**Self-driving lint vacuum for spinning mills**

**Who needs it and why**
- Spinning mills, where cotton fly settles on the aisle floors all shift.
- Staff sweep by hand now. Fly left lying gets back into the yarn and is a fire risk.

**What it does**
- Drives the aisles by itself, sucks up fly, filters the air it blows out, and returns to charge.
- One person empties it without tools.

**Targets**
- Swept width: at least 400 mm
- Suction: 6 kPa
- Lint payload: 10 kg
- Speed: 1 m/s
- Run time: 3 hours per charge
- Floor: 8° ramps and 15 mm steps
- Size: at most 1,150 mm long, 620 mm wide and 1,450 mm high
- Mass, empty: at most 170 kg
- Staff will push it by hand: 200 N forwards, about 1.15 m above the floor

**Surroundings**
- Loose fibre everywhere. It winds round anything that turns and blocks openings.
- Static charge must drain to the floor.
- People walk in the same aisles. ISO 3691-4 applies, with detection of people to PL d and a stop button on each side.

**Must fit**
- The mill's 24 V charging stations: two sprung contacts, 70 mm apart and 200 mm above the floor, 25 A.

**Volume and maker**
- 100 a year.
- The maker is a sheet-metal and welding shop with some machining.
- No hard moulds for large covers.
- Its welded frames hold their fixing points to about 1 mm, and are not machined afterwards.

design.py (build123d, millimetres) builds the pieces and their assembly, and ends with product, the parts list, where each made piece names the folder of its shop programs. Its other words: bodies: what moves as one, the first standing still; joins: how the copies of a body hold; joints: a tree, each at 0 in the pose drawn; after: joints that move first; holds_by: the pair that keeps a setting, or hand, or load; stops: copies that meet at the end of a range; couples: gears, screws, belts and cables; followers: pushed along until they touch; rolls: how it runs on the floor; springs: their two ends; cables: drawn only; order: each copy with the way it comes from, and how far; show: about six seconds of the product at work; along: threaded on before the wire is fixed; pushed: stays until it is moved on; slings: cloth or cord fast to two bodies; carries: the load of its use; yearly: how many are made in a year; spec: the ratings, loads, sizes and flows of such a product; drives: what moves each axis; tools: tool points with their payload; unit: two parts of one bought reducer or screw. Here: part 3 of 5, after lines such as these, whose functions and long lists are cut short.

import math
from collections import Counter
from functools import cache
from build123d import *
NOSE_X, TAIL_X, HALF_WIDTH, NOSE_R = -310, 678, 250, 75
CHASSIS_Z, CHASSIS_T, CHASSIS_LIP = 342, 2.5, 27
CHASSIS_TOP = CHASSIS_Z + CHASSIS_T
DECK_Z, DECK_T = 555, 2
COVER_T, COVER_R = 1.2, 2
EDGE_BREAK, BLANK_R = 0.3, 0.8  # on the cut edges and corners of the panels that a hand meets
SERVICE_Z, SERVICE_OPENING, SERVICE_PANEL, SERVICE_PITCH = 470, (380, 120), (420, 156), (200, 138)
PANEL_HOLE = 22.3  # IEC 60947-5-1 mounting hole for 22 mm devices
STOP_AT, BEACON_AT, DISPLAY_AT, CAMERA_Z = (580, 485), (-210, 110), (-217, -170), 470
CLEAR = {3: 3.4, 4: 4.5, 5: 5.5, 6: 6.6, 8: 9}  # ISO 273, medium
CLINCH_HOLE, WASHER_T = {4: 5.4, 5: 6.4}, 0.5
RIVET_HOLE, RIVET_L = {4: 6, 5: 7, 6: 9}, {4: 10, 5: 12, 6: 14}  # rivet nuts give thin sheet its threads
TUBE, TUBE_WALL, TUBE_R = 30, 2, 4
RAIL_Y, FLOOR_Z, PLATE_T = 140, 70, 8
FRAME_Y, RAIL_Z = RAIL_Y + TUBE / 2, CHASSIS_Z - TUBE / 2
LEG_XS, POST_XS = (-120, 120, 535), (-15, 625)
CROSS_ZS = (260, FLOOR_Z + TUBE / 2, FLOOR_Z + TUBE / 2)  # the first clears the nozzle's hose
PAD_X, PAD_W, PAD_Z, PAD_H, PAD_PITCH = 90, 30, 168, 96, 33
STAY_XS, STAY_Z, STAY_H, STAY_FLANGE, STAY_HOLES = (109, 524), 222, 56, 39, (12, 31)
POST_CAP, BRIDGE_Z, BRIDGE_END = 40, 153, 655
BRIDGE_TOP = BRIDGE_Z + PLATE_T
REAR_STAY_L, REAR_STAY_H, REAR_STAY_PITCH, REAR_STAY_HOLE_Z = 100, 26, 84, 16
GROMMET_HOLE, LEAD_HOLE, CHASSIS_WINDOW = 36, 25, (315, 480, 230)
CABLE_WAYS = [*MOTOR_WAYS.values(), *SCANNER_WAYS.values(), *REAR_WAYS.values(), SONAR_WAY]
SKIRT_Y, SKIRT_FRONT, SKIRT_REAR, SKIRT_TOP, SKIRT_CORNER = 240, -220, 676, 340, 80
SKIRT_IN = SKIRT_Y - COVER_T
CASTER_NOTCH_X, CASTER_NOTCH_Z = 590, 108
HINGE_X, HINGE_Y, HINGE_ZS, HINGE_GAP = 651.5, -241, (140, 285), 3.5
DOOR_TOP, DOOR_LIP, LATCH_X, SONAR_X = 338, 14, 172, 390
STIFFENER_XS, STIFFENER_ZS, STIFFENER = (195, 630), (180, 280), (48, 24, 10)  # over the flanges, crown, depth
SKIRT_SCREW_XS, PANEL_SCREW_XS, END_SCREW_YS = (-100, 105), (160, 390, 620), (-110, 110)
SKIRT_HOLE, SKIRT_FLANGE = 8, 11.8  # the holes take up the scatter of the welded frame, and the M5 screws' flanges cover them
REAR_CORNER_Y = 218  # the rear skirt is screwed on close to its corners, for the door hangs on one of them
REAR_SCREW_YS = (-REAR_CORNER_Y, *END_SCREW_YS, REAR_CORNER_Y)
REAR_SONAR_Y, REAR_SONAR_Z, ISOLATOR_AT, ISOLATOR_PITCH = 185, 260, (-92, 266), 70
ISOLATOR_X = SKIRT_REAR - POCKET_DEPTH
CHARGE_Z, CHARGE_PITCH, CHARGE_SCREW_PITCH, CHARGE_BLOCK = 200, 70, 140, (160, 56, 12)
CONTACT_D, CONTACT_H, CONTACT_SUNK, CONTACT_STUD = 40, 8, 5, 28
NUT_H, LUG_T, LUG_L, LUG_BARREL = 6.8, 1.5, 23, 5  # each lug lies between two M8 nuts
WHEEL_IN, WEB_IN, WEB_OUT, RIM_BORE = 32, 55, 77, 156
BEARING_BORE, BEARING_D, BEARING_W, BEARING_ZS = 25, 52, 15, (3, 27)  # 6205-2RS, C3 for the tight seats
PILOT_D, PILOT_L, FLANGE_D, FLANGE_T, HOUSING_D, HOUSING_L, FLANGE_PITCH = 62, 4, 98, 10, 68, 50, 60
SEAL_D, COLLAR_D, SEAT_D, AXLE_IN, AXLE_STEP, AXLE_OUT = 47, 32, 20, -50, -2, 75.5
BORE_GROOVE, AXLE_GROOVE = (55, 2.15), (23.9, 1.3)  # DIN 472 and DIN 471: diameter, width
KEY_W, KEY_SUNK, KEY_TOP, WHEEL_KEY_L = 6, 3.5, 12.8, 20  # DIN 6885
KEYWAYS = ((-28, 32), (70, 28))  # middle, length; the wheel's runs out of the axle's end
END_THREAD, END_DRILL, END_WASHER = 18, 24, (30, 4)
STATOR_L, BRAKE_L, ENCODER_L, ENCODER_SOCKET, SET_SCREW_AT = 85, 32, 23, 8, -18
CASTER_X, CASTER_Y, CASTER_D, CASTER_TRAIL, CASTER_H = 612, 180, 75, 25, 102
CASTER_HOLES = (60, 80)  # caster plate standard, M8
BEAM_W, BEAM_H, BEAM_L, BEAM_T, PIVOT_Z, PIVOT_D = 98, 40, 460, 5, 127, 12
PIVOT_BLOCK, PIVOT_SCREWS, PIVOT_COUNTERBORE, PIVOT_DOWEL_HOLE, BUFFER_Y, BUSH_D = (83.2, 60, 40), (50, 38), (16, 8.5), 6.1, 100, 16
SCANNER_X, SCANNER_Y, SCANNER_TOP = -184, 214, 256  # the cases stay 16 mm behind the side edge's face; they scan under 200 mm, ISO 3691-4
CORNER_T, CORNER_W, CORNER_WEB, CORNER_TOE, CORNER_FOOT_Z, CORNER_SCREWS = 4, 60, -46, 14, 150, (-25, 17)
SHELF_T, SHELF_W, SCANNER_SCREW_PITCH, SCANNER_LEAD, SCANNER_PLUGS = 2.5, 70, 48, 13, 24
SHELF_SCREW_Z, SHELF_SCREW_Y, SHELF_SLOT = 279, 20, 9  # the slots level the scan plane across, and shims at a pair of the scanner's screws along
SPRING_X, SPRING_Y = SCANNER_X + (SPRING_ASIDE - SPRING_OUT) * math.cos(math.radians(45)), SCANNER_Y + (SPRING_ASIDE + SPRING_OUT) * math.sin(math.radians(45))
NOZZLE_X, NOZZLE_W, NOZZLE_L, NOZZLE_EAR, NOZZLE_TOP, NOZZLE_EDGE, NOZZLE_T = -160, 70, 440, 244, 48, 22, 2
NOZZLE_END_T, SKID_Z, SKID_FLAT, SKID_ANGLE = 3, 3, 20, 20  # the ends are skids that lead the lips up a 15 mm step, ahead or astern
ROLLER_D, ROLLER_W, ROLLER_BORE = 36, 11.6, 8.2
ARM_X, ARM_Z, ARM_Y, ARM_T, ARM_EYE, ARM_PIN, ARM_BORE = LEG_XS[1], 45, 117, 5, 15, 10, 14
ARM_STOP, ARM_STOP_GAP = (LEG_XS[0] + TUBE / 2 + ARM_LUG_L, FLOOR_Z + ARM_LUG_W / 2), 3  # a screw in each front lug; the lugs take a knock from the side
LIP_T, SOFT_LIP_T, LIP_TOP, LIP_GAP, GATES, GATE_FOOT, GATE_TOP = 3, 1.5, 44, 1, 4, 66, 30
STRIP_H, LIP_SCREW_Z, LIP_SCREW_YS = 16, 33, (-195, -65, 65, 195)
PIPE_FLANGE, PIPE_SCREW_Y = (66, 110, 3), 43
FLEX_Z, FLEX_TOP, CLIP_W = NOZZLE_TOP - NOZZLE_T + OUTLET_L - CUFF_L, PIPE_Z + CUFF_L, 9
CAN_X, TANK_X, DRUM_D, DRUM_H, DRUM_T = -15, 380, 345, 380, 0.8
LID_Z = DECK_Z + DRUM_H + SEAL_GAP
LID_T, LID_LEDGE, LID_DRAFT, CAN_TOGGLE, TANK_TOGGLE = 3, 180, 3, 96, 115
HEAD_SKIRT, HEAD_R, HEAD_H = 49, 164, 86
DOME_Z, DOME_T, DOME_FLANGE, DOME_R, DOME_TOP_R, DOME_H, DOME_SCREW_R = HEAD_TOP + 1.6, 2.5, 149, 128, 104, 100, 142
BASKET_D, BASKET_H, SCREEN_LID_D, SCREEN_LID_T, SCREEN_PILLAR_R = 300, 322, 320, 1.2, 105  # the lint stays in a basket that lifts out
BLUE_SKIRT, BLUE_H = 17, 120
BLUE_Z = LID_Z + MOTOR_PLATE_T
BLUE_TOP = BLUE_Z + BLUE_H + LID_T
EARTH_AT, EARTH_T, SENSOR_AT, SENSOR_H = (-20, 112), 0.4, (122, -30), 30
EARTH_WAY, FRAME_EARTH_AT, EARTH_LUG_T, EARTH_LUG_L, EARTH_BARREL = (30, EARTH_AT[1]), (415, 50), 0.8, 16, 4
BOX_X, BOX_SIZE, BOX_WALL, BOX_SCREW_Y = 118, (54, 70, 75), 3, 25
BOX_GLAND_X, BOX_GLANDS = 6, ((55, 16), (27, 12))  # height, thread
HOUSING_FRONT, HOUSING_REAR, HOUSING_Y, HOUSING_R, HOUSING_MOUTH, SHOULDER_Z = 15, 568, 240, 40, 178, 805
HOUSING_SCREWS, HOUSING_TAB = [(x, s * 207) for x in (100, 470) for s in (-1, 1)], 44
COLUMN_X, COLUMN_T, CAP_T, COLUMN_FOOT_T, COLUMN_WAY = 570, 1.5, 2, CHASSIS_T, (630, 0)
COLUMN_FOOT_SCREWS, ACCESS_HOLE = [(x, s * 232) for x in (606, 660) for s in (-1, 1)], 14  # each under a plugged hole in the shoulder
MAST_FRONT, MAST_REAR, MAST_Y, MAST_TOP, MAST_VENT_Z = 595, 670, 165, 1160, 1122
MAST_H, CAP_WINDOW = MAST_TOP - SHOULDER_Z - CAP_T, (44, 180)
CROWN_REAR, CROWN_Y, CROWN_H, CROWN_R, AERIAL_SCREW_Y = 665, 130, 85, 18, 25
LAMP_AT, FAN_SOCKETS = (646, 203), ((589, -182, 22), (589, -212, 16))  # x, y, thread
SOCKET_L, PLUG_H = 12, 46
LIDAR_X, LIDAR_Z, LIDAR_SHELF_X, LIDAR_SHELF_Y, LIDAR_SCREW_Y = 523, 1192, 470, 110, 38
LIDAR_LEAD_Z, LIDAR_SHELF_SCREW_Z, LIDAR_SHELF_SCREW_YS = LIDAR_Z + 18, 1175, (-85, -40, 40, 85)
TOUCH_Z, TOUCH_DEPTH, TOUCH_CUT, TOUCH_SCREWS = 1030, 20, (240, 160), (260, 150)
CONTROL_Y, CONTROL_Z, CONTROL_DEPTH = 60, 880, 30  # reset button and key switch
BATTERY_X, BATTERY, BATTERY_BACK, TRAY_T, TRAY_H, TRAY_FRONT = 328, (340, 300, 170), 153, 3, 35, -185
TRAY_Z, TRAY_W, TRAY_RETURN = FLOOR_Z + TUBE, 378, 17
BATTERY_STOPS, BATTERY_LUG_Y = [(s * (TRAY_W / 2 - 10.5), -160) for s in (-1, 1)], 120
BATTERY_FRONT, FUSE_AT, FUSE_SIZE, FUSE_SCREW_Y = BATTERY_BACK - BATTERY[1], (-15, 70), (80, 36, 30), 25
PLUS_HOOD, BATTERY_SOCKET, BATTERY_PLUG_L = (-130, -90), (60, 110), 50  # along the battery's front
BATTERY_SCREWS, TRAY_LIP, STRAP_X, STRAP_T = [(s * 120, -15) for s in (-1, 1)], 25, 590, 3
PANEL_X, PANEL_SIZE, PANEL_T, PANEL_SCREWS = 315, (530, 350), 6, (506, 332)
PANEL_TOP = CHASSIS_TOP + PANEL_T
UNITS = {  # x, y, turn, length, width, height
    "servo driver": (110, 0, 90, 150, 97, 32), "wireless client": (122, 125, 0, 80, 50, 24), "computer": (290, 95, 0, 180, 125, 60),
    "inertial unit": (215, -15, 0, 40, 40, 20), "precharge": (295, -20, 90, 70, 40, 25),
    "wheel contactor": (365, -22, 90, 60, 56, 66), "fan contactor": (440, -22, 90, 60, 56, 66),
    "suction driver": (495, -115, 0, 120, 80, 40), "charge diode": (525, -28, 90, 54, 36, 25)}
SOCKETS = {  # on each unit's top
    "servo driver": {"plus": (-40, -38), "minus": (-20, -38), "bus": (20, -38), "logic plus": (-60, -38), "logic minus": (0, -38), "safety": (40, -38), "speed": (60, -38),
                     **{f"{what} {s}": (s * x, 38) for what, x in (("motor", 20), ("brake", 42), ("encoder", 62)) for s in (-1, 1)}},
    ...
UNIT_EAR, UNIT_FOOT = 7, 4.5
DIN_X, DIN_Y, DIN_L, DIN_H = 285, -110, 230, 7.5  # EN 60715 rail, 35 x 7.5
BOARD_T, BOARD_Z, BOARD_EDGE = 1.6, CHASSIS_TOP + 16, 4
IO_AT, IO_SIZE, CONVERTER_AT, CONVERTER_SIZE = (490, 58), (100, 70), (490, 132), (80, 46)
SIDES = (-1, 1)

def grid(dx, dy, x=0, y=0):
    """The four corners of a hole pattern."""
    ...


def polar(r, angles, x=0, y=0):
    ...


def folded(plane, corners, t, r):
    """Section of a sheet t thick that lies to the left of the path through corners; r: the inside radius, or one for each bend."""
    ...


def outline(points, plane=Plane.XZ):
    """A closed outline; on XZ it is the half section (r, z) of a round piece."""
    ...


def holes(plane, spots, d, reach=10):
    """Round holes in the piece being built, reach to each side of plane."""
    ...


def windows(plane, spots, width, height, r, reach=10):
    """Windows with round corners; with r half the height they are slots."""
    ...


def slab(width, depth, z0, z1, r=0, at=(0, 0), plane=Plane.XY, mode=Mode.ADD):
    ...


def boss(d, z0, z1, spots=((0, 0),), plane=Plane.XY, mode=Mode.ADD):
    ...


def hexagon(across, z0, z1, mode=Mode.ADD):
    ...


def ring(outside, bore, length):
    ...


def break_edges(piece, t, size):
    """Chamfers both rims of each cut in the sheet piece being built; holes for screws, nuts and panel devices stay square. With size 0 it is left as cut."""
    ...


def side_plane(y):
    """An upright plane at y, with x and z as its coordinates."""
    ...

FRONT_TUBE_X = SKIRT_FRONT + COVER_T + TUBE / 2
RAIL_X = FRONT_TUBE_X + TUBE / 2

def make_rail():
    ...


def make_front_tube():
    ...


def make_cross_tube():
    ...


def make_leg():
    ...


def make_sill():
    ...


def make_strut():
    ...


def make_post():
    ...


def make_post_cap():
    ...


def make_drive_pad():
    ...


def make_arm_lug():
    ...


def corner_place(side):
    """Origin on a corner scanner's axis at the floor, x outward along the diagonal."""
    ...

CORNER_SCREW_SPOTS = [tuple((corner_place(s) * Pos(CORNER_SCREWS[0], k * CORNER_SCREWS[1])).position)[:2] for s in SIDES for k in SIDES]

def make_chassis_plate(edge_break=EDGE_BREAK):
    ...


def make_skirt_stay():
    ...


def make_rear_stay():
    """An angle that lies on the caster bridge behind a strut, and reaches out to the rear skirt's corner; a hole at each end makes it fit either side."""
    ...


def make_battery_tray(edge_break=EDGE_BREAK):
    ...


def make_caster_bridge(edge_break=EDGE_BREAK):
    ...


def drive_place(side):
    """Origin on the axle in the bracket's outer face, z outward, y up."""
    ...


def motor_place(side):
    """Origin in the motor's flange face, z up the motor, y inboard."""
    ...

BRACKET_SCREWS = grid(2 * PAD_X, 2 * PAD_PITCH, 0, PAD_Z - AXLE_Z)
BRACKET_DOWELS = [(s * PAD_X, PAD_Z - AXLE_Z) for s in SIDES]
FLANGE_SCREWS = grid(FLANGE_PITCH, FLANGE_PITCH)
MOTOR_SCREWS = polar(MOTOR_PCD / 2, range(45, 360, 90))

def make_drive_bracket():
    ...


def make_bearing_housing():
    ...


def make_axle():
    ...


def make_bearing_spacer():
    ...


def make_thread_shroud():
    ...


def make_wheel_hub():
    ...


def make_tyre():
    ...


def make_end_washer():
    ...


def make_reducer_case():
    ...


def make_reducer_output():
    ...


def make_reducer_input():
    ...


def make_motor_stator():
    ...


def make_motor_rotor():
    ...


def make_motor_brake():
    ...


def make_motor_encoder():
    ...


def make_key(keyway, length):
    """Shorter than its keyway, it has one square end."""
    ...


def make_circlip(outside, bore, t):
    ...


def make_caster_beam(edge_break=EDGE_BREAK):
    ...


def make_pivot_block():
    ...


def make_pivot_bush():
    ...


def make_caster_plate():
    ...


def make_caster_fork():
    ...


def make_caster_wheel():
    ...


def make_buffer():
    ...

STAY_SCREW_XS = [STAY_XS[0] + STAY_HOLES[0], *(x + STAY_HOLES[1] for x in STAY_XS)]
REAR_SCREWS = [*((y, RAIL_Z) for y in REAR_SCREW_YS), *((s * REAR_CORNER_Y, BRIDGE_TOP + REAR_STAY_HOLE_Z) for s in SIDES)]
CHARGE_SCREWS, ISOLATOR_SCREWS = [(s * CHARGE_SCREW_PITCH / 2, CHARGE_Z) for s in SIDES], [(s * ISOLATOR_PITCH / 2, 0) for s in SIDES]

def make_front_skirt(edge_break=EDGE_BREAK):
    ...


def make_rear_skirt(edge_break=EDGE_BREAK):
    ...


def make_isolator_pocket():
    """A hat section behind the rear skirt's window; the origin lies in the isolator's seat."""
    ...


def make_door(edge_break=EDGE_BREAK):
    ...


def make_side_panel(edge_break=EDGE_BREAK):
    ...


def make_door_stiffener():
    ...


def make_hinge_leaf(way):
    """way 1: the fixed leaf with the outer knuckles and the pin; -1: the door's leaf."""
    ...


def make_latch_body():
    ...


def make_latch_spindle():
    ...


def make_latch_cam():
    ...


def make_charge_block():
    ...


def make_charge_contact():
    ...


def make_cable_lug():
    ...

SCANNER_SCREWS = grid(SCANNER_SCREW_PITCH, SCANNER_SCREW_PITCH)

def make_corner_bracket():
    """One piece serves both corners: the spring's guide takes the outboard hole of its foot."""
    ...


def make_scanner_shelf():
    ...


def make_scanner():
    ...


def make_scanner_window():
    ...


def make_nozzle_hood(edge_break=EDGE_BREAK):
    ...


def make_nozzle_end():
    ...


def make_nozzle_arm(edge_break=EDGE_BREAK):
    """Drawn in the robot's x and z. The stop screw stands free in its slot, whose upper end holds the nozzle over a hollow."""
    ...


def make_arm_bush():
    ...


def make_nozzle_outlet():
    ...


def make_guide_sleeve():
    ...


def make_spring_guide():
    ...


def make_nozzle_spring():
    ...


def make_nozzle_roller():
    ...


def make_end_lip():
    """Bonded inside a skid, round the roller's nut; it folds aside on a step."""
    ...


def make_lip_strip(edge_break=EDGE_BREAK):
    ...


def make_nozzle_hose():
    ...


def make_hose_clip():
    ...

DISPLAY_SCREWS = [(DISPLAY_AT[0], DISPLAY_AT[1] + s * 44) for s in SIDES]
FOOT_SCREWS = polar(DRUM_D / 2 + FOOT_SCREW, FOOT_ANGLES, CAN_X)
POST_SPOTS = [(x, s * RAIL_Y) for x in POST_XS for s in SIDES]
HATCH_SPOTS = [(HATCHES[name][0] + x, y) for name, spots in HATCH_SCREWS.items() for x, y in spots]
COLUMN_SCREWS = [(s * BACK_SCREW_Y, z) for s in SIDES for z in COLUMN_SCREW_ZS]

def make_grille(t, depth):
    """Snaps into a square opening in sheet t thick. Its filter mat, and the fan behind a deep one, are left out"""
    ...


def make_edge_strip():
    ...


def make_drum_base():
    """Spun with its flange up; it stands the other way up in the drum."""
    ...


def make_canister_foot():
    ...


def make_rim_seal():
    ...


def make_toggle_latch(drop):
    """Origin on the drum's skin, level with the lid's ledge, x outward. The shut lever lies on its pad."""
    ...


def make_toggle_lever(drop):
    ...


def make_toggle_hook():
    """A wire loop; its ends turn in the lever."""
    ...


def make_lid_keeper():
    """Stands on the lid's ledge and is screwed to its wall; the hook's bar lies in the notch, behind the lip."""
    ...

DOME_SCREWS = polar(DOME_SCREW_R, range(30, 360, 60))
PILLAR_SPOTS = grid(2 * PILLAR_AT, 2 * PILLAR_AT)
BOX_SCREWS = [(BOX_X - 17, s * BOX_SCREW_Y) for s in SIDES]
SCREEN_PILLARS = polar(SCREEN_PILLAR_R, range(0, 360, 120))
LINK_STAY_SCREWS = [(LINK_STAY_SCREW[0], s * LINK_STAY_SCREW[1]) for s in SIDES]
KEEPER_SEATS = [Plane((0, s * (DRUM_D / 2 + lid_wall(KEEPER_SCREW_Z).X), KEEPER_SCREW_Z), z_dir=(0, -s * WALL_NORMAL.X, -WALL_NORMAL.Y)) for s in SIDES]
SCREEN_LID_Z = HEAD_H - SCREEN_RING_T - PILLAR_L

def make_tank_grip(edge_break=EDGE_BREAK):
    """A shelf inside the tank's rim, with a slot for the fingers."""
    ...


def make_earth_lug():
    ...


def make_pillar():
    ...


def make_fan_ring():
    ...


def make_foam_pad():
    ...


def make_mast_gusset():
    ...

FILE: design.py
def make_mast_back(edge_break=EDGE_BREAK):
    with BuildPart() as back:
        slab(2 * MAST_Y, MAST_H, 0, COLUMN_T, at=(0, MAST_H / 2))
        windows(Plane.XY, [(0, TOUCH_Z - SHOULDER_Z)], *TOUCH_CUT, 3)
        holes(Plane.XY, grid(*TOUCH_SCREWS, 0, TOUCH_Z - SHOULDER_Z), RIVET_HOLE[4])
        holes(Plane.XY, [(s * CONTROL_Y, CONTROL_Z - SHOULDER_Z) for s in SIDES], PANEL_HOLE)
        break_edges(back, COLUMN_T, edge_break)
    return back.part


def make_mast_cap(edge_break=EDGE_BREAK):
    with BuildPart() as cap:
        with BuildSketch() as plan:
            with Locations((MAST_FRONT, 0)):
                Rectangle(MAST_REAR - MAST_FRONT, 2 * MAST_Y, align=(Align.MIN, Align.CENTER))
            fillet(plan.vertices().group_by(Axis.X)[0], COVER_R + COLUMN_T)
        extrude(amount=-CAP_T)
        windows(Plane.XY, [COLUMN_WAY], *CAP_WINDOW, 12)  # a hand reaches the lidar's plug and the aerial's
        break_edges(cap, CAP_T, edge_break)
    return cap.part


def make_crown_hood(edge_break=EDGE_BREAK):
    with BuildPart() as hood:
        extrude(folded(Plane.YZ, [(CROWN_Y, 0), (CROWN_Y, CROWN_H), (-CROWN_Y, CROWN_H), (-CROWN_Y, 0)], COLUMN_T, CROWN_R - COLUMN_T), amount=(CROWN_REAR - MAST_FRONT) / 2 - COLUMN_T, both=True)
        top = Plane.XY.offset(CROWN_H)
        holes(top, [(0, 0)], 12)
        holes(top, [(0, s * AERIAL_SCREW_Y) for s in SIDES], RIVET_HOLE[4])
        break_edges(hood, COLUMN_T, edge_break)
    return hood.part


def crown_plate(front, edge_break):
    with BuildPart() as plate:
        with BuildSketch() as plan:
            Rectangle(2 * CROWN_Y, CROWN_H, align=(Align.CENTER, Align.MIN))
            fillet(plan.vertices().group_by(Axis.Y)[-1], CROWN_R)
        extrude(amount=COLUMN_T)
        if front:
            holes(Plane.XY, [(y, LIDAR_SHELF_SCREW_Z - MAST_TOP) for y in LIDAR_SHELF_SCREW_YS], RIVET_HOLE[4])
            holes(Plane.XY, [(0, LIDAR_LEAD_Z - MAST_TOP)], LEAD_HOLE)
        break_edges(plate, COLUMN_T, edge_break)
    return plate.part


def make_crown_front(edge_break=EDGE_BREAK):
    return crown_plate(True, edge_break)


def make_crown_back(edge_break=EDGE_BREAK):
    return crown_plate(False, edge_break)


def make_lidar_shelf():
    t, front, rear, w = CAP_T, LIDAR_SHELF_X - LIDAR_X, MAST_FRONT - LIDAR_X, LIDAR_SHELF_Y
    with BuildPart() as shelf:
        extrude(folded(Plane.YZ.offset(front), [(w, -16), (w, 0), (-w, 0), (-w, -16)], t, t), amount=rear - front - 3 * t)
        extrude(folded(Plane.XZ, [(rear, -27), (rear, 0), (0, 0)], t, t), amount=w - 3 * t, both=True)
        holes(Plane.XY, [(0, s * LIDAR_SCREW_Y) for s in SIDES], CLEAR[4])
        holes(Plane.YZ.offset(rear), [(y, LIDAR_SHELF_SCREW_Z - LIDAR_Z) for y in LIDAR_SHELF_SCREW_YS], CLEAR[4])
    return shelf.part


# ---------------------------------------------------------------- electrics

def unit_place(name):
    x, y, turn = UNITS[name][:3]
    return Pos(x, y, PANEL_TOP) * Rot(0, 0, turn)


def board_holes(size, at=(0, 0)):
    return grid(size[0] - 2 * BOARD_EDGE, size[1] - 2 * BOARD_EDGE, *at)


UNIT_SCREWS = [tuple((unit_place(name) * Pos(s * (unit[3] / 2 + UNIT_EAR), 0)).position)[:2] for name, unit in UNITS.items() for s in SIDES]
DIN_SCREWS = [(DIN_X + s * (DIN_L / 2 - 10), DIN_Y) for s in SIDES]
STANDOFFS = board_holes(IO_SIZE, IO_AT) + board_holes(CONVERTER_SIZE, CONVERTER_AT)


def make_electronics_plate():
    with BuildPart() as plate:
        slab(*PANEL_SIZE, 0, PANEL_T, 6, (PANEL_X, 0))
        holes(Plane.XY, grid(*PANEL_SCREWS, PANEL_X), CLEAR[5] + 1)
        holes(Plane.XY, [*UNIT_SCREWS, *DIN_SCREWS, FRAME_EARTH_AT], 4)
        holes(Plane.XY, STANDOFFS, 4.2)
    return plate.part


def bare_board(size):
    with BuildPart() as board:
        slab(*size, 0, BOARD_T)
        holes(Plane.XY, board_holes(size), 3.2)
    return board.part


def make_io_board():
    return bare_board(IO_SIZE)


def make_converter_board():
    return bare_board(CONVERTER_SIZE)

def make_unit(name, fins=0):
    """A bought case with a foot and two ears, and a keyed socket for each lead."""
    length, width, height = UNITS[name][3:]
    with BuildPart() as case:
        slab(length + 4 * UNIT_EAR, min(width, 40), 0, UNIT_FOOT, 4)
        slab(length, width, 0, height, 5)
        for k in range(fins):
            slab(3, width - 50, height - 8, height, at=((k - (fins - 1) / 2) * 8, 0), mode=Mode.SUBTRACT)
        spots = list(SOCKETS[name].values())
        boss(14, height, height + 6, spots)
        boss(11, height, height + 6, spots, mode=Mode.SUBTRACT)
        for x, y in spots:
            slab(2.5, 4, height + 2, height + 6, at=(x, y + 6), mode=Mode.SUBTRACT)
        holes(Plane.XY, [(s * (length / 2 + UNIT_EAR), 0) for s in SIDES], CLEAR[4])
    return case.part


def make_din_rail():
    with BuildPart() as rail:
        extrude(folded(Plane.YZ, [(-17.5, DIN_H - 1), (-13.5, DIN_H - 1), (-13.5, 0), (13.5, 0), (13.5, DIN_H - 1), (17.5, DIN_H - 1)], 1, 0.8), amount=DIN_L / 2, both=True)
        holes(Plane.XY, [(x - DIN_X, 0) for x, _ in DIN_SCREWS], CLEAR[4])
    return rail.part


def make_din_module(width, depth, height):
    """Origin on the rail's top; two hooks snap under its edges."""
    with BuildPart() as module:
        slab(width, depth, 0, height, 2)
        for s in SIDES:
            extrude(outline([(s * 17.5, 0), (s * 17.5, -1), (s * 16.9, -1), (s * 17.5, -3), (s * 19, -3), (s * 19, 0)], Plane.YZ), amount=width / 2 - 2, both=True)
    return module.part


def make_battery():
    (width, depth, height), level = BATTERY, FUSE_AT[1]
    middle, front, lug = BATTERY_BACK - depth / 2, side_plane(BATTERY_FRONT), TRAY_H - 2 * TRAY_T - 1
    with BuildPart() as battery:
        slab(width, depth, 0, height, 6, (0, middle))
        chamfer(battery.edges().group_by(Axis.Z)[0], 3)
        extrude(folded(Plane.YZ, [(TRAY_FRONT, -TRAY_LIP - TRAY_T), (TRAY_FRONT, 0), (BATTERY_FRONT + 8, 0)], 3, 3), amount=width / 2 - 30, both=True)
        slab(width + 24, 40, lug - 8, lug, 2, (0, BATTERY_LUG_Y))
        extrude(folded(Plane.XY.offset(110), [(-60, BATTERY_FRONT), (-60, BATTERY_FRONT - 30), (60, BATTERY_FRONT - 30), (60, BATTERY_FRONT)], 6, 6), amount=14)
        for s in SIDES:  # a carrying grip at each end of the top
            extrude(folded(Plane.YZ.offset(s * 135), [(middle + 60, height), (middle + 60, height + 33), (middle - 60, height + 33), (middle - 60, height)], 5, 6), amount=9, both=True)
        slab(PLUS_HOOD[1] - PLUS_HOOD[0], 30, 0, 30, 4, (sum(PLUS_HOOD) / 2, level), front)
        slab(BATTERY_SOCKET[1] - BATTERY_SOCKET[0], 56, 0, 32, 3, (sum(BATTERY_SOCKET) / 2, level), front)
        extrude(plug_nose(0.2, Plane.YZ.shift_origin((0, BATTERY_FRONT - 16, level)).offset(BATTERY_SOCKET[1])), amount=-25, mode=Mode.SUBTRACT)
        holes(front, [(FUSE_AT[0], level + s * FUSE_SCREW_Y) for s in SIDES], 4, 8)
        holes(side_plane(TRAY_FRONT), [(x, z - TRAY_T) for x, z in BATTERY_SCREWS], CLEAR[6] + 0.4)
    return battery.part


def plug_nose(play, plane):
    """The keyed section of the battery's plug."""
    x, y = 10 + play, 22 + play
    return outline([(-x, -y), (x, -y), (x, y), (5 - x, y), (-x, y - 5)], plane)


def make_battery_plug():
    with BuildPart() as plug:
        slab(28, 52, 0, BATTERY_PLUG_L, 4, plane=Plane.YZ)
        extrude(plug_nose(0, Plane.YZ), amount=-24)
    return plug.part


def make_main_fuse():
    with BuildPart() as holder:
        slab(24, 2 * (FUSE_SCREW_Y + UNIT_EAR), 0, UNIT_FOOT, 4)
        slab(*FUSE_SIZE[:2], 0, FUSE_SIZE[2], 5)
        holes(Plane.XY, [(0, s * FUSE_SCREW_Y) for s in SIDES], CLEAR[4])
    return holder.part


def make_drag_strap():
    with BuildPart() as strap:
        extrude(folded(Plane.XZ, [(-10, 0), (14, 0), (44, STRAP_T - CASTER_H), (70, STRAP_T - CASTER_H)][::-1], STRAP_T, 3), amount=10, both=True)
        holes(Plane.XY, [(0, 0)], CLEAR[5])
    return strap.part


def panel_device(head, behind):
    """A device for a 22 mm hole: head is its half section before the panel, behind the length of its M22 barrel."""
    with BuildPart() as device:
        revolve(outline([(0, -behind), (11, -behind), (11, 0), *head]), Axis.Z)
    return device.part


def make_stop_switch():
    return panel_device([(30, 0), (30, 2), (17, 3), (17, 10), (0, 10)], 42)


def make_stop_button():
    with BuildPart() as button:
        revolve(outline([(0, 10), (12, 10), (12, 15), (19, 17), (19, 22), (13, 26), (0, 27)]), Axis.Z)
    return button.part


def make_reset_button():
    return panel_device([(14.5, 0), (14.5, 8), (13.5, 9), (11.5, 9), (11.5, 8), (0, 8)], CONTROL_DEPTH)


def make_key_switch():
    body = panel_device([(14.5, 0), (14.5, 8), (10, 10), (10, 14), (0, 14)], CONTROL_DEPTH)
    with BuildPart() as switch:
        add(body)
        slab(2.5, 9, 4, 14, mode=Mode.SUBTRACT)
    return switch.part


def make_lamp(d, height):
    r = d / 2
    return panel_device([(r, 0), (r, 12), (r - 2, 13), (r - 3, height - 10), (r - 6, height - 4), (r - 12, height - 1), (0, height)], 16)


def make_socket(d):
    """A keyed panel socket with an M d barrel."""
    r = d / 2
    with BuildPart() as body:
        revolve(outline([(0, -SOCKET_L), (r, -SOCKET_L), (r, 0), (r + 3, 0), (r + 3, 3), (r - 1, 3), (r - 1, 14), (0, 14)]), Axis.Z)
        slab(6, 2, 6, 14, at=(r - 2, 0), mode=Mode.SUBTRACT)
    return body.part


def make_plug(d):
    r = d / 2
    with BuildPart() as body:
        revolve(outline([(r - 1, 4), (r + 2.5, 4), (r + 2.5, 17), (r, 18), (r, 36), (r - 3, PLUG_H), (0, PLUG_H), (0, 14), (r - 1, 14)]), Axis.Z)
        slab(2.5, 1.8, 7, 14, at=(r - 2, 0))
    return body.part


def make_sonar():
    with BuildPart() as sonar:
        slab(38, 38, 0, 4, 5)
        boss(22, -22, 0)
        boss(18, 3, 4, mode=Mode.SUBTRACT)
    return sonar.part


def make_isolator():
    with BuildPart() as switch:
        slab(ISOLATOR_PITCH + 16, 56, 0, 6, 10)
        boss(45, -32, 0)
        boss(8, -44, -32, polar(13, range(0, 360, 90)))
        boss(36, 6, 12)
        slab(9, 44, 12, 26, 3)
        holes(Plane.XY, ISOLATOR_SCREWS, CLEAR[5])
    return switch.part


def make_display():
    with BuildPart() as display:
        slab(64, 100, 0, 3.5, 5)
        slab(64, 76, 3.5, 8, 5)
        slab(54, 66, 7.5, 8, 2, mode=Mode.SUBTRACT)
        holes(Plane.XY, [(0, y - DISPLAY_AT[1]) for _, y in DISPLAY_SCREWS], CLEAR[4])
    return display.part


def make_touch_panel():
    with BuildPart() as panel:
        slab(TOUCH_SCREWS[0] + 16, TOUCH_CUT[1] + 24, 0, 6, 6)
        slab(TOUCH_CUT[0] - 2, TOUCH_CUT[1] - 2, -TOUCH_DEPTH, 0, 3)
        slab(218, 136, 5, 6, 2, mode=Mode.SUBTRACT)
        holes(Plane.XY, grid(*TOUCH_SCREWS), CLEAR[4])
    return panel.part


def make_depth_camera():
    with BuildPart() as camera:
        slab(114, 26, -24, 0, 6)
        slab(74, 16, 0, COVER_T, 7.9)
        holes(Plane.XY, [(s * 50, 0) for s in SIDES], 4, 8)
    return camera.part


def make_lidar():
    with BuildPart() as lidar:
        revolve(outline([(0, 0), (51.5, 0), (51.5, 22), (50, 23), (50, 60), (51.5, 61), (51.5, 68), (46, 73), (0, 75)]), Axis.Z)
        holes(Plane.XY, [(0, s * LIDAR_SCREW_Y) for s in SIDES], 4, 8)
    return lidar.part


def make_aerial():
    with BuildPart() as aerial:
        revolve(outline([(0, 0), (18, 0), (18, 40), (14, 46), (0, 47)]), Axis.Z)
        slab(20, 2 * AERIAL_SCREW_Y + 14, 0, 4, 6)
        holes(Plane.XY, [(0, s * AERIAL_SCREW_Y) for s in SIDES], CLEAR[4])
    return aerial.part


def make_grommet(t, d=GROMMET_HOLE):
    # Split, with a brush that closes round the cables and is left out
    r = d / 2
    with BuildPart() as grommet:
        revolve(outline([(r - 2.5, -1.5), (r + 0.8, -1.5), (r + 0.8, 0), (r, 0), (r, t), (r + 3, t), (r + 3, t + 1.5), (r - 2.5, t + 1.5)]), Axis.Z)
    return grommet.part


def make_blanking_plug():
    r = ACCESS_HOLE / 2
    with BuildPart() as plug:
        revolve(outline([(0, -CAP_T - 2), (r - 0.5, -CAP_T - 2), (r + 0.6, -CAP_T), (r, -CAP_T), (r, 0), (r + 2, 0), (r + 1, 1), (0, 1.2)]), Axis.Z)
    return plug.part


# ---------------------------------------------------------------- standard parts

KEY_SIZE = {3: 2.5, 4: 3, 5: 4, 6: 5, 8: 6}


@cache
def make_cap_screw(d, length):
    with BuildPart() as screw:
        boss({3: 5.5, 4: 7, 5: 8.5, 6: 10, 8: 13}[d], 0, d)
        boss(d, -length, 0)
        hexagon(KEY_SIZE[d], 0.45 * d, d, Mode.SUBTRACT)
    return screw.part


@cache
def make_button_screw(d, length, flange=0):
    r, h = {3: 5.7, 4: 7.6, 5: 9.5, 6: 10.5, 8: 14}[d] / 2, 0.55 * d
    with BuildPart() as screw:
        revolve(outline([(0, -length), (d / 2, -length), (d / 2, 0), (r, 0), (r, 0.15 * h), (0.9 * r, 0.4 * h), (0.42 * r, h), (0, h)]), Axis.Z)
        if flange:
            boss(flange, 0, 0.2 * d)
        hexagon(0.6 * d, 0.35 * h, h, Mode.SUBTRACT)
    return screw.part


@cache
def make_hex_bolt(length):
    with BuildPart() as bolt:
        hexagon(13, 0, 5.3)
        boss(8, -length, 0)
    return bolt.part


@cache
def make_shoulder_screw(d, length, thread, thread_length):
    """ISO 7379; the shoulder is 0.03 under size."""
    with BuildPart() as screw:
        boss({8: 13, 10: 16, 12: 18}[d], 0, {8: 5.5, 10: 7, 12: 9}[d])
        boss(d - 0.03, -length, 0)
        boss(thread, -length - thread_length, -length)
        hexagon(d / 2, 0.3 * d, d, Mode.SUBTRACT)
    return screw.part


@cache
def make_nut(d, across, height):
    with BuildPart() as nut:
        hexagon(across, 0, height)
        holes(Plane.XY, [(0, 0)], d, height)
    return nut.part


@cache
def make_lock_nut(d):
    across, height, top = {6: (10, 5.2, 7), 8: (13, 6.8, 9.2), 10: (16, 8.4, 11.4)}[d]
    with BuildPart() as nut:
        hexagon(across, 0, height)
        boss(0.88 * across, height, top)
        holes(Plane.XY, [(0, 0)], d, top)
    return nut.part


@cache
def make_clinch_nut(d):
    with BuildPart() as nut:
        boss({4: 7.9, 5: 8.7}[d], 0, 2)
        boss(CLINCH_HOLE[d], -0.9, 0)
        holes(Plane.XY, [(0, 0)], d)
    return nut.part


@cache
def make_gland(d):
    across, cap, height = {12: (15, 16.7, 22), 16: (19, 21.2, 25)}[d]
    with BuildPart() as gland:
        revolve(outline([(d / 2 - 2, -8), (d / 2, -8), (d / 2, 5.5), (cap / 2, 5.5), (cap / 2, height - 5), (d / 2, height), (d / 2 - 2, height)]), Axis.Z)
        hexagon(across, 0, 3.5)
        holes(Plane.XY, [(0, 0)], d - 4, height)
    return gland.part


def make_set_screw():
    with BuildPart() as screw:
        revolve(outline([(0, -6), (2, -6), (3, -5), (3, 0), (0, 0)]), Axis.Z)
        hexagon(3, -2.5, 0, Mode.SUBTRACT)
    return screw.part


@cache
def make_rivet_nut(d):
    # Without its flush head and the bulge that setting raises behind the sheet
    r, length = RIVET_HOLE[d] / 2, RIVET_L[d]
    with BuildPart() as nut:
        revolve(outline([(d / 2, -length), (r, -length), (r, 0), (d / 2, 0)]), Axis.Z)
    return nut.part


def make_insert():
    with BuildPart() as insert:
        boss(5, -8, 0)
        holes(Plane.XY, [(0, 0)], 4)
    return insert.part


def make_dowel():
    with BuildPart() as dowel:
        boss(6, 0, 2 * PLATE_T)
        chamfer(dowel.edges().filter_by(GeomType.CIRCLE), 0.6)
    return dowel.part


def make_thumb_screw():
    with BuildPart() as screw:
        revolve(outline([(0, -12), (2.5, -12), (2.5, 0), (5, 0), (5, 7.5), (10, 7.5), (10, 11.5), (0, 11.5)]), Axis.Z)
    return screw.part


# ---------------------------------------------------------------- assembly

def facing(x, y, z, way):
    """A place whose z points along way; on upright faces its y points up."""
    way = Vector(way)
    return Plane((x, y, z), x_dir=(1, 0, 0) if abs(way.Z) > 0.5 else Vector(0, 0, 1).cross(way), z_dir=way).location


def behind(place, t):
    """The back of a panel t thick."""
    return place * Pos(0, 0, -t) * Rot(180, 0, 0)


UP, DOWN, AHEAD, ASTERN, NEAR, FAR = (0, 0, 1), (0, 0, -1), (-1, 0, 0), (1, 0, 0), (0, -1, 0), (0, 1, 0)
ALONG_X, ALONG_Y = Rot(0, 90, 0), Rot(-90, 0, 0)
DRIVES, MOTORS, CORNERS = ([place(s) for s in SIDES] for place in (drive_place, motor_place, corner_place))
NOZZLE, SEPARATOR, VACUUM = Pos(NOZZLE_X, 0, 0), Pos(CAN_X, 0, LID_Z), Pos(TANK_X, 0, BLUE_Z)
CAN_TOGGLES, TANK_TOGGLES = ([Pos(x, s * DRUM_D / 2, z) * Rot(0, 0, s * 90) for s in SIDES] for x, z in ((CAN_X, LID_Z), (TANK_X, BLUE_Z)))
KEEPER_SCREWS = [lid * seat.location * Pos(0, 0, LID_T + 0.05) for lid in (SEPARATOR, VACUUM) for seat in KEEPER_SEATS]
SERVICE, BATTERY_AT = facing(TAIL_X, 0, SERVICE_Z, ASTERN), Pos(BATTERY_X, 0, TRAY_Z + TRAY_T)
FUSE = BATTERY_AT * facing(FUSE_AT[0], BATTERY_FRONT, FUSE_AT[1], NEAR)
BATTERY_PLUG = BATTERY_AT * Pos(BATTERY_SOCKET[1], BATTERY_FRONT - 16, FUSE_AT[1])
CONTROLS = [facing(MAST_REAR, s * CONTROL_Y, CONTROL_Z, ASTERN) for s in SIDES]
ARM_LUGS = [facing(ARM_X, s * (ARM_Y - 2 - PLATE_T), ARM_Z, (0, s, 0)) for s in SIDES]
ARM_LUGS += [facing(ARM_STOP[0], s * (ARM_Y + ARM_T + ARM_STOP_GAP), ARM_STOP[1], (0, s, 0)) * Rot(0, 0, -s * 90) for s in SIDES]
PILLAR_SCREWS = [facing(TANK_X + x, y, z, way) for z, way in ((LID_Z, DOWN), (BLUE_Z + BLUE_H, UP)) for x, y in PILLAR_SPOTS]
PILLAR_SCREWS += [SEPARATOR * facing(x, y, z, way) for z, way in ((SCREEN_LID_Z - SCREEN_LID_T, DOWN), (HEAD_H, UP)) for x, y in SCREEN_PILLARS]
LATCH = facing(LATCH_X, -SKIRT_Y, STAY_Z, NEAR)
BOX = Pos(TANK_X + BOX_X, 0, BLUE_TOP)
SONARS = [facing(SONAR_X, s * SKIRT_Y, STAY_Z, (0, s, 0)) for s in SIDES] + [facing(SKIRT_REAR, s * REAR_SONAR_Y, REAR_SONAR_Z, ASTERN) for s in SIDES]
STOPS = [facing(STOP_AT[0], s * HALF_WIDTH, STOP_AT[1], (0, s, 0)) for s in SIDES]
LAMPS = [Pos(LAMP_AT[0], s * LAMP_AT[1], SHOULDER_Z) for s in SIDES]
GLANDS, SOCKET_SEATS = [BOX * facing(BOX_GLAND_X, -BOX_SIZE[1] / 2, z, NEAR) for z, _ in BOX_GLANDS], [Pos(x, y, SHOULDER_Z) for x, y, _ in FAN_SOCKETS]
CONTACTS = [facing(SKIRT_REAR + CHARGE_BLOCK[2] - CONTACT_SUNK, s * CHARGE_PITCH / 2, CHARGE_Z, ASTERN) for s in SIDES]
CASTER_BOLTS = [p for s in SIDES for p in grid(*CASTER_HOLES, CASTER_X, s * CASTER_Y)]
SKIRT_SCREWS = [facing(x, s * SKIRT_Y, z, (0, s, 0)) for s in SIDES for x, z in [*((x, RAIL_Z) for x in SKIRT_SCREW_XS), (STAY_SCREW_XS[0], STAY_Z)]]
SKIRT_SCREWS += [facing(x, SKIRT_Y, z, FAR) for x, z in [*((x, RAIL_Z) for x in PANEL_SCREW_XS), *((x, STAY_Z) for x in STAY_SCREW_XS[1:])]]
SKIRT_SCREWS += [*(facing(SKIRT_FRONT, y, RAIL_Z, AHEAD) for y in END_SCREW_YS), *(facing(SKIRT_REAR, y, z, ASTERN) for y, z in REAR_SCREWS)]
STAYS = [Pos(x, s * FRAME_Y, STAY_Z) * Rot(90 + 90 * s, 0, 0) for x, s in ((STAY_XS[0], -1), (STAY_XS[0], 1), (STAY_XS[1], 1))]
REAR_STAYS = [Pos(SKIRT_REAR - COVER_T, s * (REAR_CORNER_Y - REAR_STAY_PITCH / 2), BRIDGE_TOP) for s in SIDES]
DOME_SEATS, BOX_SEATS = [Pos(CAN_X + x, y, DOME_Z + DOME_T) for x, y in DOME_SCREWS], [VACUUM * facing(x, y, BLUE_H, DOWN) for x, y in BOX_SCREWS]
EARTH_LUGS = [VACUUM * Pos(*EARTH_AT), Pos(*FRAME_EARTH_AT, PANEL_TOP) * Rot(0, 0, 90)]
EARTH_SEATS = [at * Pos(0, 0, EARTH_LUG_T) for at in EARTH_LUGS]
CHARGE_SEATS = [facing(SKIRT_REAR + CHARGE_BLOCK[2], y, z, ASTERN) for y, z in CHARGE_SCREWS]
ISOLATOR = facing(ISOLATOR_X, *ISOLATOR_AT, ASTERN)
CLINCH_NUTS = [*(facing(SKIRT_REAR - COVER_T, y, z, AHEAD) for y, z in CHARGE_SCREWS), *(behind(ISOLATOR * Pos(x, y), COVER_T) for x, y in ISOLATOR_SCREWS),
               *(Pos(x, y, DECK_Z + COVER_T) for x, y in HOUSING_SCREWS)]
LIP_FACES = [facing(NOZZLE_X + s * NOZZLE_W / 2, 0, 0, (s, 0, 0)) for s in SIDES]
STRIP_SEATS = [at * Pos(0, 0, t) for at, t in zip(LIP_FACES, (SOFT_LIP_T, LIP_T))]
ROLLERS = [facing(NOZZLE_X, s * (NOZZLE_L / 2 + NOZZLE_END_T), ROLLER_D / 2, (0, s, 0)) for s in SIDES]
CHASSIS = "Chassis plate-1"
SKIRT_HOSTS = [CHASSIS, CHASSIS, "Skirt stay-1", CHASSIS, CHASSIS, "Skirt stay-2", CHASSIS, CHASSIS, CHASSIS, "Skirt stay-2", "Skirt stay-3",
               "Front tube-1", "Front tube-1", *[CHASSIS] * len(REAR_SCREW_YS), "Rear stay-1", "Rear stay-2"]
RIVET_NUTS = {  # by thread: each nut's place, and the sheet that it is set in
    4: [*((at * Pos(y, LIP_SCREW_Z), "Nozzle hood-1") for at in LIP_FACES for y in LIP_SCREW_YS), *((Pos(x, y, DECK_Z), "Deck-1") for x, y in DISPLAY_SCREWS + HATCH_SPOTS),
        *((SEPARATOR * Pos(x, y, HEAD_H), "Screen ring-1") for x, y in DOME_SCREWS + LINK_STAY_SCREWS), *((facing(TAIL_X, y, DECK_Z + z, ASTERN), "Column base-1") for y, z in COLUMN_SCREWS),
        *((facing(MAST_REAR, y, z, ASTERN), "Mast back-1") for y, z in grid(*TOUCH_SCREWS, 0, TOUCH_Z)),
        *((Pos(COLUMN_WAY[0], s * AERIAL_SCREW_Y, MAST_TOP + CROWN_H), "Crown hood-1") for s in SIDES),
        *((facing(MAST_FRONT, y, LIDAR_SHELF_SCREW_Z, AHEAD), "Crown front-1") for y in LIDAR_SHELF_SCREW_YS)],
    5: [*((at * Pos(0, 0, -COVER_T), host) for at, host in zip(SKIRT_SCREWS, SKIRT_HOSTS)), *((Pos(x, y, DECK_Z), "Deck-1") for x, y in FOOT_SCREWS),
        *((Pos(x, y, CHASSIS_TOP), CHASSIS) for x, y in [*grid(*PANEL_SCREWS, PANEL_X), *((NOZZLE_X, s * PIPE_SCREW_Y) for s in SIDES)])],
    6: [*((facing(BATTERY_X + x, TRAY_FRONT, TRAY_Z + z, NEAR), "Battery tray-1") for x, z in BATTERY_SCREWS), *((Pos(x, y, DECK_Z), "Deck-1") for x, y in COLUMN_FOOT_SCREWS),
        *((Pos(x, y, CHASSIS_Z), f"Corner bracket-{k // 2 + 1}") for k, (x, y) in enumerate(CORNER_SCREW_SPOTS))]}


if __name__ == "__main__":
    rail, cross_tube, leg, sill, strut, post = make_rail(), make_cross_tube(), make_leg(), make_sill(), make_strut(), make_post()
    post_cap, drive_pad, skirt_stay, rear_stay, dowel = make_post_cap(), make_drive_pad(), make_skirt_stay(), make_rear_stay(), make_dowel()
    bracket, housing, axle, spacer, shroud = make_drive_bracket(), make_bearing_housing(), make_axle(), make_bearing_spacer(), make_thread_shroud()
    hub, tyre, end_washer = make_wheel_hub(), make_tyre(), make_end_washer()
    inner_ring, outer_ring, seal = ring(33.6, BEARING_BORE, BEARING_W), ring(BEARING_D, 34, BEARING_W), ring(SEAL_D, COLLAR_D, 7)
    bore_clip, axle_clip = make_circlip(BORE_GROOVE[0], 46, 2), make_circlip(31, AXLE_GROOVE[0], 1.2)
    drive_key, wheel_key = make_key(KEYWAYS[0][1], KEYWAYS[0][1]), make_key(KEYWAYS[1][1], WHEEL_KEY_L)
    reducer, output, pinion, set_screw = make_reducer_case(), make_reducer_output(), make_reducer_input(), make_set_screw()
    stator, rotor, brake, encoder = make_motor_stator(), make_motor_rotor(), make_motor_brake(), make_motor_encoder()
    caster_plate, caster_fork, caster_wheel, pivot_bush, buffer = make_caster_plate(), make_caster_fork(), make_caster_wheel(), make_pivot_bush(), make_buffer()
    fixed_leaf, door_leaf, contact, sonar = make_hinge_leaf(1), make_hinge_leaf(-1), make_charge_contact(), make_sonar()
    stiffener, lug, contact_nut = make_door_stiffener(), make_cable_lug(), make_nut(8, 13, NUT_H)
    corner_bracket, scanner_shelf, scanner, scanner_window = make_corner_bracket(), make_scanner_shelf(), make_scanner(), make_scanner_window()
    nozzle_end, sleeve, spring_guide, spring, roller, lip_strip = make_nozzle_end(), make_guide_sleeve(), make_spring_guide(), make_nozzle_spring(), make_nozzle_roller(), make_lip_strip()
    arm, arm_lug, arm_bush, hose_clip, outlet_filter = make_nozzle_arm(), make_arm_lug(), make_arm_bush(), make_hose_clip(), make_grille(DECK_T, 12)
    edge_strip, drum_base, foot, rim_seal = make_edge_strip(), make_drum_base(), make_canister_foot(), make_rim_seal()
    can_latch, tank_latch = make_toggle_latch(CAN_TOGGLE), make_toggle_latch(TANK_TOGGLE)
    hook, keeper, can_lever, tank_lever = make_toggle_hook(), make_lid_keeper(), make_toggle_lever(CAN_TOGGLE), make_toggle_lever(TANK_TOGGLE)
    tank_grip, blanking_plug, contactor = make_tank_grip(), make_blanking_plug(), make_unit("wheel contactor")
    pillar, fan_ring, foam_pad, insert, thumb_screw = make_pillar(), make_fan_ring(), make_foam_pad(), make_insert(), make_thumb_screw()
    stop_switch, stop_button, tail_lamp, standoff = make_stop_switch(), make_stop_button(), make_lamp(46, 78), ring(4.2, 3, BOARD_Z - CHASSIS_TOP)
    end_lip, gusset, earth_lug = make_end_lip(), make_mast_gusset(), make_earth_lug()
    grommet, panel_nut, terminal_block = make_grommet(CHASSIS_T), make_nut(22, 27, 5), make_din_module(54, 76, 50)
    assembly = Compound(children=[
        *[Pos(RAIL_X, s * RAIL_Y, RAIL_Z) * ALONG_X * rail for s in SIDES],  # Rail
        Pos(FRONT_TUBE_X, -FRAME_Y, RAIL_Z) * ALONG_Y * make_front_tube(),  # Front tube-1
        *[Pos(x, TUBE / 2 - RAIL_Y, z) * ALONG_Y * cross_tube for x, z in [*zip(LEG_XS, CROSS_ZS), (POST_XS[1], RAIL_Z)]],  # Cross tube
        *[Pos(x, s * RAIL_Y, FLOOR_Z) * leg for x in LEG_XS for s in SIDES],  # Leg
        *[Pos(LEG_XS[1] + TUBE / 2, s * RAIL_Y, FLOOR_Z + TUBE / 2) * ALONG_X * sill for s in SIDES],  # Sill
        *[Pos(POST_XS[1], s * RAIL_Y, BRIDGE_TOP) * strut for s in SIDES],  # Strut
        *[Pos(x, y, CHASSIS_TOP) * post for x, y in POST_SPOTS],  # Post
        *[Pos(x, y, DECK_Z - DECK_T - PLATE_T) * post_cap for x, y in POST_SPOTS],  # Post cap
        *[facing(k * PAD_X, s * (FRAME_Y - PLATE_T), PAD_Z, (0, s, 0)) * drive_pad for k in SIDES for s in SIDES],  # Drive pad
        *[at * skirt_stay for at in STAYS],  # Skirt stay
        *[at * rear_stay for at in REAR_STAYS],  # Rear stay
        *[at * arm_lug for at in ARM_LUGS],  # Arm lug
        Pos(0, 0, CHASSIS_Z) * make_chassis_plate(),  # Chassis plate-1
        Pos(BATTERY_X, 0, TRAY_Z) * make_battery_tray(),  # Battery tray-1
        Pos(CASTER_X, 0, BRIDGE_Z) * make_caster_bridge(),  # Caster bridge-1
        *[at * make_rivet_nut(4) for at, _ in RIVET_NUTS[4]],  # Rivet nut M4
        *[at * make_rivet_nut(5) for at, _ in RIVET_NUTS[5]],  # Rivet nut M5
        *[at * make_rivet_nut(6) for at, _ in RIVET_NUTS[6]],  # Rivet nut M6
        *[Pos(x, y, z) * grommet for x, y, z in [*((x, y, CHASSIS_Z) for x, y in CABLE_WAYS), (*COLUMN_WAY, DECK_Z)]],  # Grommet
        Pos(*COLUMN_WAY, SHOULDER_Z - CAP_T) * make_grommet(CAP_T),  # Mast grommet-1

        *[at * bracket for at in DRIVES],  # Drive bracket
        *[at * Pos(x, y, 0) * make_cap_screw(8, 16) for at in DRIVES for x, y in BRACKET_SCREWS],  # Bracket screw with thread lock
        *[at * dowel for at in [*(at * Pos(x, y, -2 * PLATE_T) for at in DRIVES for x, y in BRACKET_DOWELS), Pos(CASTER_X, 0, BRIDGE_Z - PLATE_T)]],  # Dowel
        *[at * housing for at in DRIVES],  # Bearing housing

        *[at * Pos(x, y, FLANGE_T) * make_cap_screw(6, 30) for at in DRIVES for x, y in FLANGE_SCREWS],  # Housing screw with thread lock
        *[at * Pos(0, 0, z) * outer_ring for at in DRIVES for z in BEARING_ZS],  # Bearing outer ring
        *[at * Pos(0, 0, z) * inner_ring for at in DRIVES for z in BEARING_ZS],  # Bearing inner ring
        *[at * Pos(0, 0, BEARING_ZS[0] + BEARING_W) * spacer for at in DRIVES],  # Bearing spacer
        *[at * Pos(0, 0, BEARING_ZS[0] - 2) * bore_clip for at in DRIVES],  # Bore circlip
        *[at * Pos(0, 0, BEARING_ZS[0] - 1.2) * axle_clip for at in DRIVES],  # Axle circlip
        *[at * Pos(0, 0, HOUSING_L - 7) * seal for at in DRIVES],  # Lip seal
        *[at * Pos(0, 0, HOUSING_L) * shroud for at in DRIVES],  # Thread shroud
        *[at * axle for at in DRIVES],  # Axle
        *[at * Pos(0, SEAT_D / 2 - KEY_SUNK, KEYWAYS[0][0]) * drive_key for at in DRIVES],  # Drive key
        *[at * Pos(0, SEAT_D / 2 - KEY_SUNK, KEYWAYS[1][0]) * wheel_key for at in DRIVES],  # Wheel key
        *[at * hub for at in DRIVES],  # Wheel hub
        *[at * tyre for at in DRIVES],  # Tyre
        *[at * Pos(0, 0, WEB_OUT) * end_washer for at in DRIVES],  # End washer
        *[at * Pos(0, 0, WEB_OUT + END_WASHER[1]) * make_hex_bolt(20) for at in DRIVES],  # Wheel bolt with thread lock
        *[at * reducer for at in DRIVES],  # Reducer case
        *[at * output for at in DRIVES],  # Reducer output
        *[at * pinion for at in MOTORS],  # Reducer input
        *[at * facing(13, 0, SET_SCREW_AT, ASTERN) * set_screw for at in MOTORS],  # Set screw with thread lock
        *[at * stator for at in MOTORS],  # Motor stator
        *[at * rotor for at in MOTORS],  # Motor rotor
        *[at * Pos(0, 0, STATOR_L) * brake for at in MOTORS],  # Motor brake
        *[at * Pos(0, 0, STATOR_L + BRAKE_L) * encoder for at in MOTORS],  # Motor encoder
        *[at * Pos(x, y, 8) * make_cap_screw(5, 16) for at in MOTORS for x, y in MOTOR_SCREWS],  # Motor screw with thread lock

        Pos(CASTER_X, 0, CASTER_H) * make_caster_beam(),  # Caster beam-1
        Pos(CASTER_X, 0, BRIDGE_Z) * make_pivot_block(),  # Pivot block-1
        *[facing(CASTER_X + s * PIVOT_BLOCK[0] / 2, 0, PIVOT_Z, (s, 0, 0)) * pivot_bush for s in SIDES],  # Pivot bush
        facing(CASTER_X + BEAM_W / 2, 0, PIVOT_Z, ASTERN) * make_shoulder_screw(PIVOT_D, 100, 10, 16),  # Pivot bolt-1
        facing(CASTER_X + BEAM_W / 2 - 100, 0, PIVOT_Z, AHEAD) * make_lock_nut(10),  # Pivot nut-1
        facing(CASTER_X - BEAM_W / 2, 0, PIVOT_Z, AHEAD) * ring(20, 13, 100 - BEAM_W),  # Pivot washer-1
        *[facing(x, y, BRIDGE_Z - PIVOT_BLOCK[2] + PIVOT_COUNTERBORE[1], DOWN) * make_cap_screw(8, 40) for x, y in grid(*PIVOT_SCREWS, CASTER_X)],  # Pivot screw with thread lock
        *[Pos(CASTER_X, s * BUFFER_Y, BRIDGE_Z) * buffer for s in SIDES],  # Rubber buffer
        *[Pos(CASTER_X, s * CASTER_Y, 0) * caster_plate for s in SIDES],  # Caster plate
        *[Pos(CASTER_X, s * CASTER_Y, 0) * caster_fork for s in SIDES],  # Caster fork
        *[facing(CASTER_X + CASTER_TRAIL, s * CASTER_Y, CASTER_D / 2, FAR) * caster_wheel for s in SIDES],  # Caster wheel
        *[facing(x, y, CASTER_H - 4, DOWN) * make_hex_bolt(20) for x, y in CASTER_BOLTS],  # Caster bolt
        *[Pos(x, y, CASTER_H + BEAM_T) * Rot(0, 0, 30) * make_lock_nut(8) for x, y in CASTER_BOLTS],  # Caster nut

        BATTERY_AT * make_battery(),  # Battery-1
        FUSE * make_main_fuse(),  # Main fuse-1
        *[FUSE * Pos(0, s * FUSE_SCREW_Y, UNIT_FOOT) * make_button_screw(4, 10) for s in SIDES],  # Fuse screw
        BATTERY_PLUG * make_battery_plug(),  # Battery plug-1
        *[Pos(BATTERY_X + x, y, TRAY_Z + TRAY_H) * make_cap_screw(5, 12) for x, y in BATTERY_STOPS],  # Battery stop screw
        *[facing(BATTERY_X + x, TRAY_FRONT - 3, TRAY_Z + z, NEAR) * make_cap_screw(6, 16) for x, z in BATTERY_SCREWS],  # Battery screw
        Pos(STRAP_X, 0, CASTER_H) * make_drag_strap(),  # Drag strap-1
        facing(STRAP_X, 0, CASTER_H - STRAP_T, DOWN) * make_button_screw(5, 8),  # Strap screw-1

        Pos(0, 0, FLOOR_Z) * make_front_skirt(),  # Front skirt-1
        Pos(0, 0, CASTER_NOTCH_Z) * make_rear_skirt(),  # Rear skirt-1
        Pos(0, SKIRT_Y, FLOOR_Z) * make_side_panel(),  # Side panel-1
        Pos(0, -SKIRT_Y, FLOOR_Z) * make_door(),  # Door-1
        *[Pos(STIFFENER_XS[0], -SKIRT_IN, z) * stiffener for z in STIFFENER_ZS],  # Door stiffener
        *[at * make_button_screw(5, 12, SKIRT_FLANGE) for at in SKIRT_SCREWS],  # Skirt screw
        *[Pos(HINGE_X, HINGE_Y, z) * fixed_leaf for z in HINGE_ZS],  # Hinge fixed leaf
        *[Pos(HINGE_X, HINGE_Y, z) * door_leaf for z in HINGE_ZS],  # Hinge door leaf
        LATCH * make_latch_body(),  # Latch body-1
        LATCH * make_latch_spindle(),  # Latch spindle-1
        LATCH * make_latch_cam(),  # Latch cam-1
        behind(LATCH, 16.5) * make_button_screw(5, 8),  # Cam screw with thread lock-1
        *[at * sonar for at in SONARS],  # Ultrasonic sensor
        *[behind(at, t) * panel_nut for at, t in [*((at, COVER_T) for at in [*SONARS, LATCH, *STOPS]), (Pos(*BEACON_AT, DECK_Z), DECK_T), *((at, CAP_T) for at in [*LAMPS, SOCKET_SEATS[0]]), *((at, COLUMN_T) for at in CONTROLS)]],  # Panel nut
        ISOLATOR * make_isolator_pocket(),  # Isolator pocket-1
        ISOLATOR * make_isolator(),  # Isolator switch-1
        facing(SKIRT_REAR, 0, CHARGE_Z, ASTERN) * make_charge_block(),  # Charge block-1
        *[at * contact for at in CONTACTS],  # Charge contact
        *[behind(at, CHARGE_BLOCK[2] - CONTACT_SUNK + z) * contact_nut for z in (0, NUT_H + LUG_T) for at in CONTACTS],  # Contact nut
        *[behind(at, CHARGE_BLOCK[2] - CONTACT_SUNK + NUT_H) * lug for at in CONTACTS],  # Cable lug
        *[at * ring(10, 5.3, WASHER_T) for at in CHARGE_SEATS],  # Spring washer M5
        *[at * Pos(0, 0, WASHER_T) * make_button_screw(5, 20) for at in CHARGE_SEATS],  # Charge block screw
        *[ISOLATOR * Pos(x, y, 6) * make_button_screw(5, 12) for x, y in ISOLATOR_SCREWS],  # Isolator screw
        *[at * make_clinch_nut(5) for at in CLINCH_NUTS],  # Clinch nut M5

        *[at * Pos(0, 0, CHASSIS_Z) * corner_bracket for at in CORNERS],  # Corner bracket
        *[Pos(x, y, CHASSIS_TOP) * make_cap_screw(6, 16) for x, y in CORNER_SCREW_SPOTS],  # Corner screw with thread lock
        *[Pos(SPRING_X, s * SPRING_Y, CORNER_FOOT_Z) * spring_guide for s in SIDES],  # Spring guide
        *[Pos(SPRING_X, s * SPRING_Y, CORNER_FOOT_Z + CORNER_T) * make_button_screw(6, 12) for s in SIDES],  # Guide screw with nylon patch
        *[at * Pos(0, 0, SCANNER_TOP) * scanner_shelf for at in CORNERS],  # Scanner shelf
        *[at * facing(CORNER_WEB + SHELF_T, s * SHELF_SCREW_Y, SHELF_SCREW_Z, ASTERN) * make_button_screw(5, 8) for at in CORNERS for s in SIDES],  # Shelf screw
        *[at * Pos(0, 0, SCANNER_TOP) * scanner for at in CORNERS],  # Obstacle scanner
        *[at * Pos(0, 0, SCANNER_TOP) * scanner_window for at in CORNERS],  # Scanner window
        *[at * Pos(x, y, SCANNER_TOP + SHELF_T) * make_button_screw(4, 8) for at in CORNERS for x, y in SCANNER_SCREWS],  # Scanner screw

        NOZZLE * make_nozzle_hood(),  # Nozzle hood-1
        *[facing(NOZZLE_X, y, 0, NEAR) * nozzle_end for y in (-NOZZLE_L / 2, NOZZLE_L / 2 + NOZZLE_END_T)],  # Nozzle end
        NOZZLE * Pos(0, 0, NOZZLE_TOP - NOZZLE_T) * make_nozzle_outlet(),  # Nozzle outlet-1
        *[facing(0, y, 0, NEAR) * arm for y in (-ARM_Y, ARM_Y + ARM_T)],  # Nozzle arm
        *[facing(ARM_X, s * ARM_Y, ARM_Z, (0, -s, 0)) * arm_bush for s in SIDES],  # Arm bush
        *[at * Pos(0, 0, PLATE_T + ARM_PIN) * make_shoulder_screw(ARM_PIN, ARM_PIN, 8, 13) for at in ARM_LUGS[:2]],  # Arm pin with thread lock
        *[at * Pos(0, 0, PLATE_T) * make_cap_screw(8, 20) for at in ARM_LUGS[2:]],  # Arm stop with thread lock
        *[Pos(SPRING_X, s * SPRING_Y, NOZZLE_TOP) * sleeve for s in SIDES],  # Guide sleeve
        *[Pos(SPRING_X, s * SPRING_Y, NOZZLE_TOP) * spring for s in SIDES],  # Nozzle spring
        Pos(NOZZLE_X, 0, FLEX_Z) * make_nozzle_hose(),  # Nozzle hose-1
